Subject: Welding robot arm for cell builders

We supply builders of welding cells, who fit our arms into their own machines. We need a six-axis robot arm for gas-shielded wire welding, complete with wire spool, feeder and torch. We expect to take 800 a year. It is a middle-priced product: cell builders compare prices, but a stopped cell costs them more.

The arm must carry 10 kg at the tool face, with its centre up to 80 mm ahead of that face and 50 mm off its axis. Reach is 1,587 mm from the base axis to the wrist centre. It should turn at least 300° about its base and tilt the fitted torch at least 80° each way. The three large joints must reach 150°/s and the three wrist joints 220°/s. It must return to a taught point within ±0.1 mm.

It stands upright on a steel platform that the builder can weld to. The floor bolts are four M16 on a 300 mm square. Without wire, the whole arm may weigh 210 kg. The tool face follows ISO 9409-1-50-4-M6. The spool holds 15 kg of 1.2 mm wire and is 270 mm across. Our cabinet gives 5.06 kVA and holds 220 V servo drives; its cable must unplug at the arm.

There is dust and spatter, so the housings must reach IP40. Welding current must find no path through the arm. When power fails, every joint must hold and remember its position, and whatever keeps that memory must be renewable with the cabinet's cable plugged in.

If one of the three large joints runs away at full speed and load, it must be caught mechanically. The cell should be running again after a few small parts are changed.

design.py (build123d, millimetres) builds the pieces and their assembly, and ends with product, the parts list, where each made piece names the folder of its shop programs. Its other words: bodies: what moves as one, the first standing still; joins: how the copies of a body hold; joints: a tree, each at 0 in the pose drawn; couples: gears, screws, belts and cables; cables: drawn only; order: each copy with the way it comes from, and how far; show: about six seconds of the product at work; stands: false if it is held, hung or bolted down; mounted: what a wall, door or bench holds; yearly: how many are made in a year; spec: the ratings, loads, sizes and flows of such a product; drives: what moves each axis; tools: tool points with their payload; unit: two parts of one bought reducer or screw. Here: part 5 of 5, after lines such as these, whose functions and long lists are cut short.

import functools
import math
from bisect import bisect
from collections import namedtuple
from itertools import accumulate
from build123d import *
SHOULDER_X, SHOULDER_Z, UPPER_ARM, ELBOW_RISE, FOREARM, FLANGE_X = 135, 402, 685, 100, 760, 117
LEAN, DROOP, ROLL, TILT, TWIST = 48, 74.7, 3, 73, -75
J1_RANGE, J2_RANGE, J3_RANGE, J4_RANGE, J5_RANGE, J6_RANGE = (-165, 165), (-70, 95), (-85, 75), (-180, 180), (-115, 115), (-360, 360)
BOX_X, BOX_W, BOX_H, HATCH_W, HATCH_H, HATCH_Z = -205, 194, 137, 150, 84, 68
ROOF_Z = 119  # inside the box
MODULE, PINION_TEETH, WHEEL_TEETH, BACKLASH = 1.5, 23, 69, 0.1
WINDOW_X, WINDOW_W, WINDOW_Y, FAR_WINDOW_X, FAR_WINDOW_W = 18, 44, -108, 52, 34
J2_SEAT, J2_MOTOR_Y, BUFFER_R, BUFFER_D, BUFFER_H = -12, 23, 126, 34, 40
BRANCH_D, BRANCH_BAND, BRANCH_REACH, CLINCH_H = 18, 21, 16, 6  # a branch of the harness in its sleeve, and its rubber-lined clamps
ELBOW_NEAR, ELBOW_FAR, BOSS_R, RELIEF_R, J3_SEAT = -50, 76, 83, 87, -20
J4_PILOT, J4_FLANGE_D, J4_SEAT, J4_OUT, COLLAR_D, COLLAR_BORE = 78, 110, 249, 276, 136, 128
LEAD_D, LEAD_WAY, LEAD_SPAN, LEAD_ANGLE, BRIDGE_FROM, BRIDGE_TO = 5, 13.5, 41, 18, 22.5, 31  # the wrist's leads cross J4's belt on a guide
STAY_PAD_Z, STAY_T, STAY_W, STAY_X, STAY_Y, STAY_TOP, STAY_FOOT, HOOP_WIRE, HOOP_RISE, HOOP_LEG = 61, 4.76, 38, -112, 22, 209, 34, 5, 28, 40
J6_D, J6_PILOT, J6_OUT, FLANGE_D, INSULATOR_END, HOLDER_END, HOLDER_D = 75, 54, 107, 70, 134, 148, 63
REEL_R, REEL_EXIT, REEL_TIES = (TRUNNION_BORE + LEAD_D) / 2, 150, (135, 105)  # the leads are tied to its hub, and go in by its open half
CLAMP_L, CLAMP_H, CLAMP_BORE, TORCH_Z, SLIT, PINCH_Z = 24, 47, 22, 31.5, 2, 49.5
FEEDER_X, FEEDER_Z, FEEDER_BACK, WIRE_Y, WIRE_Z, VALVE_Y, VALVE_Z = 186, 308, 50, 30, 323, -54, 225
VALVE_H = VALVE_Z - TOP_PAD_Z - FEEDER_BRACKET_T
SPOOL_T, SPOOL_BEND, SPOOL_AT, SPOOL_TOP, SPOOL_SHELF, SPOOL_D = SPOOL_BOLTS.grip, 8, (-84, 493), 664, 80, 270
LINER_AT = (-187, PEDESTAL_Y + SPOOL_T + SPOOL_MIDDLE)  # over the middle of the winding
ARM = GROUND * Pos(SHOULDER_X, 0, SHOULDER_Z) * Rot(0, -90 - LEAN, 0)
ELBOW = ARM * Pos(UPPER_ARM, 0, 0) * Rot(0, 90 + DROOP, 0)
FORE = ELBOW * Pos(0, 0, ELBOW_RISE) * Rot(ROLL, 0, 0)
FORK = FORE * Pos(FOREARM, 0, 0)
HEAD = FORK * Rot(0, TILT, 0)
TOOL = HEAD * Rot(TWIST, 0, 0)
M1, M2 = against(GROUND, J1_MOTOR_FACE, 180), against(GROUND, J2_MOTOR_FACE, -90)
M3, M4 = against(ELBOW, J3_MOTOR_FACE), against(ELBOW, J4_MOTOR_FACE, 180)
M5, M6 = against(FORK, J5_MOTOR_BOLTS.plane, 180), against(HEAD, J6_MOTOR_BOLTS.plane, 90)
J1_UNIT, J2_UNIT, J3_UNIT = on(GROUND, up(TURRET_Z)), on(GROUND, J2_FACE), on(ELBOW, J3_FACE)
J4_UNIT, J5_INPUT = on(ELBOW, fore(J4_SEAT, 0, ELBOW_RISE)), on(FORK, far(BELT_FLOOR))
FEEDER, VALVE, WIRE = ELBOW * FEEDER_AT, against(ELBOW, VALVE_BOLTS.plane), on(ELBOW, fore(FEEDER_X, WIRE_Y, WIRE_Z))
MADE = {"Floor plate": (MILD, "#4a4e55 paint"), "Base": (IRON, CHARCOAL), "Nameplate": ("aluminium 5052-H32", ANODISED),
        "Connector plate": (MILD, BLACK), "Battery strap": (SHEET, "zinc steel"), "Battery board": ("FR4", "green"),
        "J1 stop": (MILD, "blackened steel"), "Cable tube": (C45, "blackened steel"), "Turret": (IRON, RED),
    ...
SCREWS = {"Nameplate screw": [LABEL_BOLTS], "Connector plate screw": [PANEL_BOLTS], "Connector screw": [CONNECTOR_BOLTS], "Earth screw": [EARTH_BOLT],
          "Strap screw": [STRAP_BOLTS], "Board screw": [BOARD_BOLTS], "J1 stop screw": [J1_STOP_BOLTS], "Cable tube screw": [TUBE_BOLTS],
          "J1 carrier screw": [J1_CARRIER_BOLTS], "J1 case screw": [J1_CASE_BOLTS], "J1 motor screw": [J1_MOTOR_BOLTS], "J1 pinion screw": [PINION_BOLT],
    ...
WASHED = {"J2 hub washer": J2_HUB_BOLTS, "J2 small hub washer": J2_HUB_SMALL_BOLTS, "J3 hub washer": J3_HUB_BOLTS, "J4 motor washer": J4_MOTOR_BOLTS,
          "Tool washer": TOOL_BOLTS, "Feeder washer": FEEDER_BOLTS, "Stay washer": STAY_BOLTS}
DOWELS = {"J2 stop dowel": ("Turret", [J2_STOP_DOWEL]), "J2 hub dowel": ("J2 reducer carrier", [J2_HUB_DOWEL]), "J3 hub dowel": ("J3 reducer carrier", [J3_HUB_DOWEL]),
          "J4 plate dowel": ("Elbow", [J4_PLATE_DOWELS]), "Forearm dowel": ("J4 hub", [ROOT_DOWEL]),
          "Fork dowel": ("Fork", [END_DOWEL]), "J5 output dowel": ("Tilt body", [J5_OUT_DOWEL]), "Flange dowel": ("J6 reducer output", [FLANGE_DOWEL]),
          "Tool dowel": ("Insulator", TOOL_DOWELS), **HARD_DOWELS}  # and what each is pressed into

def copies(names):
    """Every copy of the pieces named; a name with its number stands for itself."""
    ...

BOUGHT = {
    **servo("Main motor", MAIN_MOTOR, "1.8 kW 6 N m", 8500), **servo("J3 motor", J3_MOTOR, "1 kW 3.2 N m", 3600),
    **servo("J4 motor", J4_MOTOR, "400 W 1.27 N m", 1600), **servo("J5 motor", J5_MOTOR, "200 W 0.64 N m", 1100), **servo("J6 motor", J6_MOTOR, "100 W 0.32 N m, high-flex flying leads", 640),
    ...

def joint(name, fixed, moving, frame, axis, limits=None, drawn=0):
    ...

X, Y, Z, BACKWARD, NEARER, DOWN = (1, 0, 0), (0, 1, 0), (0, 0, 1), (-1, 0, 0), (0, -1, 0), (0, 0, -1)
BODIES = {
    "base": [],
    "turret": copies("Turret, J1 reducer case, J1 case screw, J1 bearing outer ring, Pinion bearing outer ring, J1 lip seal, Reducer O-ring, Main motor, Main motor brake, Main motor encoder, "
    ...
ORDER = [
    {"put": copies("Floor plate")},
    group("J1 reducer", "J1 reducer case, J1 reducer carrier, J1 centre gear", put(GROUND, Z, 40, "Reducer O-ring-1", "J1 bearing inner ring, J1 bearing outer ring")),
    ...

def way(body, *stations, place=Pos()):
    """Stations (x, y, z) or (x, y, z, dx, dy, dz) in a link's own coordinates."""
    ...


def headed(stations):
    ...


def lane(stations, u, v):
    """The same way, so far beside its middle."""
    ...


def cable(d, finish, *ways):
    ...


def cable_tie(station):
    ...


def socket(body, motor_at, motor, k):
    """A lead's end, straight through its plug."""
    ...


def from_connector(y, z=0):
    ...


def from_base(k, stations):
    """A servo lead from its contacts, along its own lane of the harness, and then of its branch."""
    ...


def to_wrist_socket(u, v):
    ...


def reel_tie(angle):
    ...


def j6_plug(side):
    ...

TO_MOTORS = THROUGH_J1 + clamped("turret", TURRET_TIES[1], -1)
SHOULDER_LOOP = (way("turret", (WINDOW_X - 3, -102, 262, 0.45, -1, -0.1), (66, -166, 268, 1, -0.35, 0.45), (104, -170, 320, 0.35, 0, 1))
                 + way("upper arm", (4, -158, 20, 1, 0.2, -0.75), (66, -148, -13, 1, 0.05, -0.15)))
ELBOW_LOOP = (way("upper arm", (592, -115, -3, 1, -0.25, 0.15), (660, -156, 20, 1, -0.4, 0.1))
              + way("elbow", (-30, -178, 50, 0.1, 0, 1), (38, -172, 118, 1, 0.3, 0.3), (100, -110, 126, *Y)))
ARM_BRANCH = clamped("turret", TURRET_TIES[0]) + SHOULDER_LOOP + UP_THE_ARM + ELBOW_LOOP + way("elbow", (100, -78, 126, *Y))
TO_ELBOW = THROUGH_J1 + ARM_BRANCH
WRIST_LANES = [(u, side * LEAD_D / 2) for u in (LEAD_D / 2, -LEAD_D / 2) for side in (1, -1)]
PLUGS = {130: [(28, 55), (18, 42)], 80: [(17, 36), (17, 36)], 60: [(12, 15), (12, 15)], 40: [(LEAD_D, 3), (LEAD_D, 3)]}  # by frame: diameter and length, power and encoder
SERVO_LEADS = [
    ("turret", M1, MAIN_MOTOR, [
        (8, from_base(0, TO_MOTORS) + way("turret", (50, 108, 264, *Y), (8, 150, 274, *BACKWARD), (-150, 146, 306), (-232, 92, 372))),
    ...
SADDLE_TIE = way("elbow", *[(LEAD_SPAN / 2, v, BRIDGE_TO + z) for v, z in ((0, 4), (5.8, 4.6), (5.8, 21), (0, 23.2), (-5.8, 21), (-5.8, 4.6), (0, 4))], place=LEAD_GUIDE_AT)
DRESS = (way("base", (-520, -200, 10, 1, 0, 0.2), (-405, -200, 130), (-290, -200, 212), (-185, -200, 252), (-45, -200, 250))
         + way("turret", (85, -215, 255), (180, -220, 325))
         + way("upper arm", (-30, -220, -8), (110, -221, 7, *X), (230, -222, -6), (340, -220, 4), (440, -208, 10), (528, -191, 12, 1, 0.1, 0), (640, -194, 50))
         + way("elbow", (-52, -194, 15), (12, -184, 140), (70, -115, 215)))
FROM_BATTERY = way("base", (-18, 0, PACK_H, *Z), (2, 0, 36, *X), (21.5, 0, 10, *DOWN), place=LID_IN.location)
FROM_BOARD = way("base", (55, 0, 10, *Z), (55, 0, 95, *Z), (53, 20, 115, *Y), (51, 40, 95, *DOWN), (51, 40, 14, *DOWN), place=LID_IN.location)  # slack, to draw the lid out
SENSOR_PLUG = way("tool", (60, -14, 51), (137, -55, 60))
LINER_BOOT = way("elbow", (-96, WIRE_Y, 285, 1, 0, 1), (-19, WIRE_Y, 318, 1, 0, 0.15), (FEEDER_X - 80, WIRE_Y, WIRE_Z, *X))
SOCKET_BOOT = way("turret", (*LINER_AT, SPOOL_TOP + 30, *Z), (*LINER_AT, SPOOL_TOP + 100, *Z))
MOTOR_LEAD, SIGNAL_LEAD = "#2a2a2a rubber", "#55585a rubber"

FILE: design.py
# Supply: the cabinet (380 V, 5.06 kVA) holds the breaker, six 220 V drives and a fused 24 V 10 A rail; its stop circuit cuts the drives and drops the brakes.
# Connector, 16 A contacts: U V W PE of J1 and J2 (6 A, 18 A peak), J3 (4.5 A), J4 (2.8 A), J5 (1.6 A), J6 (1.1 A). Its PE terminals earth plate and base.
# Connector, 5 A contacts: six brakes (24 V, 0.3 to 0.8 A, one output each) and six encoders (5 V 0.2 A, RS-485, 3.6 V from the battery board).
# Each servo has a flex cable for power and brake and a screened one for its encoder, each with a keyed plug; those of J6 are in line, under the near wrist cover.
# The four leads of J5 and J6 part at the wrist socket under the elbow cover (5 A contacts for motors and brakes, 1 A for encoders).
# Welding source: current (350 A), gas, and a 24 V 5 A control cable for feeder, valve and shock sensor, all outside the arm.
CABLES = [
    *[cable(d, (MOTOR_LEAD, SIGNAL_LEAD)[k], stations, socket(body, at, motor, k)) for body, at, motor, leads in SERVO_LEADS for k, (d, stations) in enumerate(leads)],
    *[cable(LEAD_D, (MOTOR_LEAD, SIGNAL_LEAD)[k % 2], from_base(8 + k, TO_ELBOW), to_wrist_socket(*at)) for k, at in enumerate(WRIST_LANES)],
    *[cable(PLUGS[motor.frame][k][0], "black plastic", socket(body, at, motor, k)) for body, at, motor, _ in SERVO_LEADS[:-1] for k in (0, 1)],
    *[cable(10, "black plastic", j6_plug(side)) for side in (1, -1)],
    cable(1.2, "black plastic", SADDLE_TIE),
    *[cable(1.2, "black plastic", reel_tie(angle)) for angle in REEL_TIES],
    cable(BRANCH_D, "#232323 fabric", ARM_BRANCH),  # the braid that the clamps grip
    cable(BRANCH_D, "#232323 fabric", TO_MOTORS[-2:]),
    cable(30, "#55534f fabric", SHOULDER_LOOP),
    cable(30, "#232323 fabric", ELBOW_LOOP),
    *[cable(d, finish, lane(stations, 0, side * pitch / 2)) for stations, d, pitch in ((FROM_BATTERY, 1.6, 2.5), (FROM_BOARD, 1.4, 2))  # JST XH and PH plugs
      for finish, side in (("red rubber", 1), ("black rubber", -1))],

    cable(3, "#7fb030 rubber", from_connector(-52, -6), way("base", (BOX_X + 24, -58, HATCH_Z + 6, 0, -0.3, -1), (BOX_X + 12, -65, HATCH_Z - 3, *BACKWARD), (BOX_X + 2.4, -66, HATCH_Z + 12, *Z))),
    cable(3, "#7fb030 rubber", from_connector(-48), way("base", (-155, -52, 104), (-122, -48, ROOF_Z - 2.4, *X))),
    cable(28, "#232323 fabric", way("turret", (FAR_WINDOW_X, 78, 264), (FAR_WINDOW_X + 2, 106, 263))),  # guards the leads in the far window
    cable(15, "#4a4a4c rubber", lane(DRESS, -5, 2), way("elbow", (150, -72, 255), (240, -60, 282), (277, 8, WIRE_Z - 2, 0, 1, 0.2))),
    cable(8, "#77706a rubber", lane(DRESS[:-1], 5, -6), way("elbow", (30, -90, 205), (106, VALVE_Y, VALVE_Z, *X))),
    cable(9, MOTOR_LEAD, lane(DRESS, 7, 4), way("elbow", (140, -104, 252), (184, -70, 268, 0.6, 1, 0.3))),
    *[cable(4, "#8a2a3a rubber", way("elbow", (184, -70, 268, 0.6, 1, 0.3), (x, -37, 286, 0, 1, 0.6))) for x in (181, 202)],
    cable(10, "#e6d873 plastic", way("elbow", (12, -184, 140), (79, -170, 154), (163, -120, 191), (216, VALVE_Y - 11, 223))),  # the valve's sleeved lead
    *[cable_tie(headed(DRESS)[k]) for k in (3, 4, 6, 7, 9, 11, 13, 14)],
    cable(7, "#77706a rubber", way("elbow", (267, VALVE_Y, VALVE_Z, *X), (355, -40, 224), (402, -25, 280), (365, 0, 345), (298, WIRE_Y - 8, WIRE_Z + 8, -1, 0.5, -0.6))),
    cable(4, MOTOR_LEAD, way("elbow", (218, VALVE_Y, 250, *X), (270, -10, 250, *Y), (257, 30, 272, *BACKWARD))),
    # The conduit's loop ahead of the hoop is the slack for J4: it slides through as the forearm turns.
    # The corrugated conduit holds wire liner, gas hose, current cable and sensor lead, and bears about half a turn of J4 and J6 together
    cable(32, "#1c1c1e rubber", way("elbow", (FEEDER_X + 118, WIRE_Y, WIRE_Z, *X), (440, 26, 320)),
          way("forearm", (STAY_X, STAY_Y, STAY_TOP + HOOP_RISE - 4, *X), (21, -18, 238, 1, -0.15, -0.15), (105, -7, 187, 0.5, 0.3, -0.8), (116, 43, 100, -0.2, 0.7, -0.65),
              (78, 136, 22, -0.3, 0.4, -0.9)), way("tool", (-46, 11, 62, 0.9, 0.1, -0.5), (46, 0, TORCH_Z, *X))),
    cable(3, SIGNAL_LEAD, way("tool", (30, -4, 46)), SENSOR_PLUG, way("tool", (153, -52, 57), (144, -28, 48), (104, -15, 38, -1, 0.6, -0.3))),
    cable(8, SIGNAL_LEAD, SENSOR_PLUG),
    cable(12, "#2c2c2e rubber", SOCKET_BOOT, way("turret", (-150, 176, 875), (-62, 170, 927), (38, 170, 850), (4, 200, 735), (-128, 214, 693), (-250, 218, 703)),
          way("elbow", (-20, 250, -110), (-150, 150, 60), (-130, 45, 215)), LINER_BOOT),
    *[cable(22, "#2c2c2e rubber", boot) for boot in (SOCKET_BOOT, LINER_BOOT)],
    cable(1.2, "copper", way("turret", (-206.6, LINER_AT[1], 509, 0.13, 0, 1), (*LINER_AT, SPOOL_TOP - 8, 0.1, 0, 1), (*LINER_AT, SPOOL_TOP + 30, *Z))),
]

product = {
    "name": "Six-axis welding robot arm",
    "yearly": 800,
    "pieces": {**{name: {"folder": name.lower().replace(" ", "_"), "material": material, "finish": finish} for name, (material, finish) in MADE.items()},
               **{name: {"bought": f"ISO4762 M{sets[0].m}x{sets[0].length}", "finish": "zinc steel"} for name, sets in SCREWS.items()},
               **{name: {"bought": f"ISO7089 M{bolts.m}"} for name, bolts in WASHED.items()},
               **{name: {"bought": f"ISO2338 {sets[0].d}x{sets[0].length}"} for name, (_, sets) in DOWELS.items()}, **BOUGHT},
    "bodies": BODIES,
    "joins": [["J1 lip seal-1", "Turret-1", "press"], ["J4 lip seal-1", "Collar-1", "press"],
              ["J1 bearing inner ring-1", "J1 centre gear-1", "press"], ["Pinion bearing inner ring-1", "J1 pinion-1", "press"],
              ["J4 bearing inner ring-1", "J4 shaft-1", "press"],
              ["J5 bearing inner ring-1", "Trunnion-1", "press"],  # the outer ring floats in the fork
              ["Cap dowel-1", "Tilt body-1", "press"], ["Cap dowel-2", "Tilt body-1", "press"],
              *[[copy, f"{piece}-1", "press"] for name, (piece, _) in DOWELS.items() for copy in copies(name)], ["Spool lid-1", "Spool cover-1", "snap"],
              *[[cap, cup, "press"] for cap, cup in zip(copies("J2 cup cap"), copies("J2 crush cup"))], ["J3 buffer-1", "J3 stop-1", "glue"],
              ["Wrist grommet-1", "Fork-1", "press"], ["Guide tube-1", "J4 hub-1", "glue"], ["Hoop-1", "Stay-1", "weld"], ["Torch body-1", "Torch clamp-1", "clamp"]],
    "joints": [joint("J1", "base", "turret", J1_UNIT, Z, J1_RANGE),
               joint("J2", "turret", "upper arm", ARM * Pos(0, J2_SEAT), Y, J2_RANGE, -LEAN),
               joint("J3", "upper arm", "elbow", ELBOW * Pos(0, J3_SEAT), Y, J3_RANGE, DROOP),
               joint("J4", "elbow", "forearm", FORE * Pos(J4_OUT), X, J4_RANGE, ROLL),
               joint("J5", "forearm", "wrist", FORK, Y, J5_RANGE, TILT),
               joint("J6", "wrist", "tool", HEAD * Pos(J6_OUT), X, J6_RANGE, TWIST),
               joint("J1 centre gear", "turret", "J1 centre gear", J1_UNIT, Z), joint("J1 rotor", "turret", "J1 rotor", M1, DOWN),
               joint("J2 rotor", "turret", "J2 rotor", M2, DOWN), joint("J3 rotor", "elbow", "J3 rotor", M3, DOWN),
               joint("J4 shaft", "elbow", "J4 shaft", J4_UNIT, Z), joint("J4 rotor", "elbow", "J4 rotor", M4, DOWN),
               joint("J5 input", "forearm", "J5 input", J5_INPUT, Z), joint("J5 rotor", "forearm", "J5 rotor", M5, Z),
               joint("J6 rotor", "wrist", "J6 rotor", M6, Z)],
    "couples": [{"follows": "J1 centre gear", "drive": "J1", "ratio": 31.54, "between": ["J1 centre gear-1", "J1 reducer carrier-1"], "unit": True},
                {"follows": "J1 rotor", "drive": "J1 centre gear", "ratio": -WHEEL_TEETH / PINION_TEETH, "between": ["J1 pinion-1", "J1 centre gear-1"]},
                {"follows": "J2 rotor", "drive": "J2", "ratio": 141, "between": ["J2 input gear-1", "J2 reducer carrier-1"], "unit": True},
                {"follows": "J3 rotor", "drive": "J3", "ratio": -126, "between": ["J3 input gear-1", "J3 reducer carrier-1"], "unit": True},
                {"follows": "J4 shaft", "drive": "J4", "ratio": -50, "between": ["J4 wave generator-1", "J4 reducer output-1"], "unit": True},
                {"follows": "J4 rotor", "drive": "J4 shaft", "between": ["Motor pulley-1", "J4 pulley-1"], "belt": "J4 belt-1"},
                {"follows": "J5 input", "drive": "J5", "ratio": -50, "between": ["J5 wave generator-1", "J5 reducer output-1"], "unit": True},
                {"follows": "J5 rotor", "drive": "J5 input", "between": ["Motor pulley-2", "J5 pulley-1"], "belt": "J5 belt-1"},
                {"follows": "J6 rotor", "drive": "J6", "ratio": -50, "between": ["J6 wave generator-1", "J6 reducer output-1"], "unit": True}],
    # Each rating is the lesser of the reducer's own and of motor x ratio x efficiency (0.75 to 0.8). J2 and J3 reach their speed at 4100 and 4700 rpm.
    # The ranges are the controller's; J1, J2 and J3 also have a buffer on a yielding stop both ways. With torch and stay fitted it holds J5 to 90 degrees upward.
    "drives": [{"joint": "J1", "by": ["Main motor-1", "Main motor rotor-1"], "rated": 430, "peak": 1200, "speed": 190, "brake": True},
               {"joint": "J2", "by": ["Main motor-2", "Main motor rotor-2"], "rated": 675, "peak": 1960, "speed": 173, "brake": True},
               {"joint": "J3", "by": ["J3 motor-1", "J3 motor rotor-1"], "rated": 245, "peak": 610, "speed": 223, "brake": True},
               {"joint": "J4", "by": ["J4 motor-1", "J4 motor rotor-1"], "rated": 39, "peak": 98, "speed": 250, "brake": True},
               {"joint": "J5", "by": ["J5 motor-1", "J5 motor rotor-1"], "rated": 25, "peak": 56, "speed": 270, "brake": True},
               {"joint": "J6", "by": ["J6 motor-1", "J6 motor rotor-1"], "rated": 12, "peak": 34, "speed": 336, "brake": True}],
    "tools": [{"on": "Tool flange-1", "at": list((TOOL * Pos(FLANGE_X)).position), "payload_kg": 10}],
    "cables": CABLES,
    "order": ORDER,
    "show": [{"move": {"J1": -35, "J2": 72, "J3": -62, "J4": -25, "J5": -20, "J6": -60}, "seconds": 1.6},
             {"move": {"J1": -30, "J2": 84, "J3": -66, "J4": -20, "J5": -28, "J6": -45}, "seconds": 0.6},
             {"move": {"J1": 0, "J2": 74, "J3": -48, "J4": 0, "J5": -36, "J6": 0}, "seconds": 1.2, "steady": True},
             {"move": {"J1": 30, "J2": 84, "J3": -66, "J4": 20, "J5": -28, "J6": 45}, "seconds": 1.2, "steady": True},
             {"move": {"J1": 45, "J2": 55, "J3": -82, "J4": 45, "J5": -70, "J6": 80}, "seconds": 1},
             {"move": {"J1": 0, "J2": 0, "J3": 0, "J4": 0, "J5": 0, "J6": 0}, "seconds": 1.4}],
    "stands": False,
    "mounted": ["Floor plate-1"],
    # 152 kg for the bare arm, with 20 kg of floor plate and 10 kg of welding gear; the wire spool's 15 kg come on top.
    # watts is the cabinet's 5.06 kVA.
    "spec": {"grams": 182000, "volts": 220, "watts": 5060, "ip": 40, "mates": [["Tool flange-1", "PCD 50"]],
             "flows": [{"of": "carbon dioxide", "bar": 3, "in": list((VALVE * Pos(-96, 0, VALVE_H)).position), "out": list((VALVE * Pos(59, 0, VALVE_H)).position), "bore": 3}]},
}
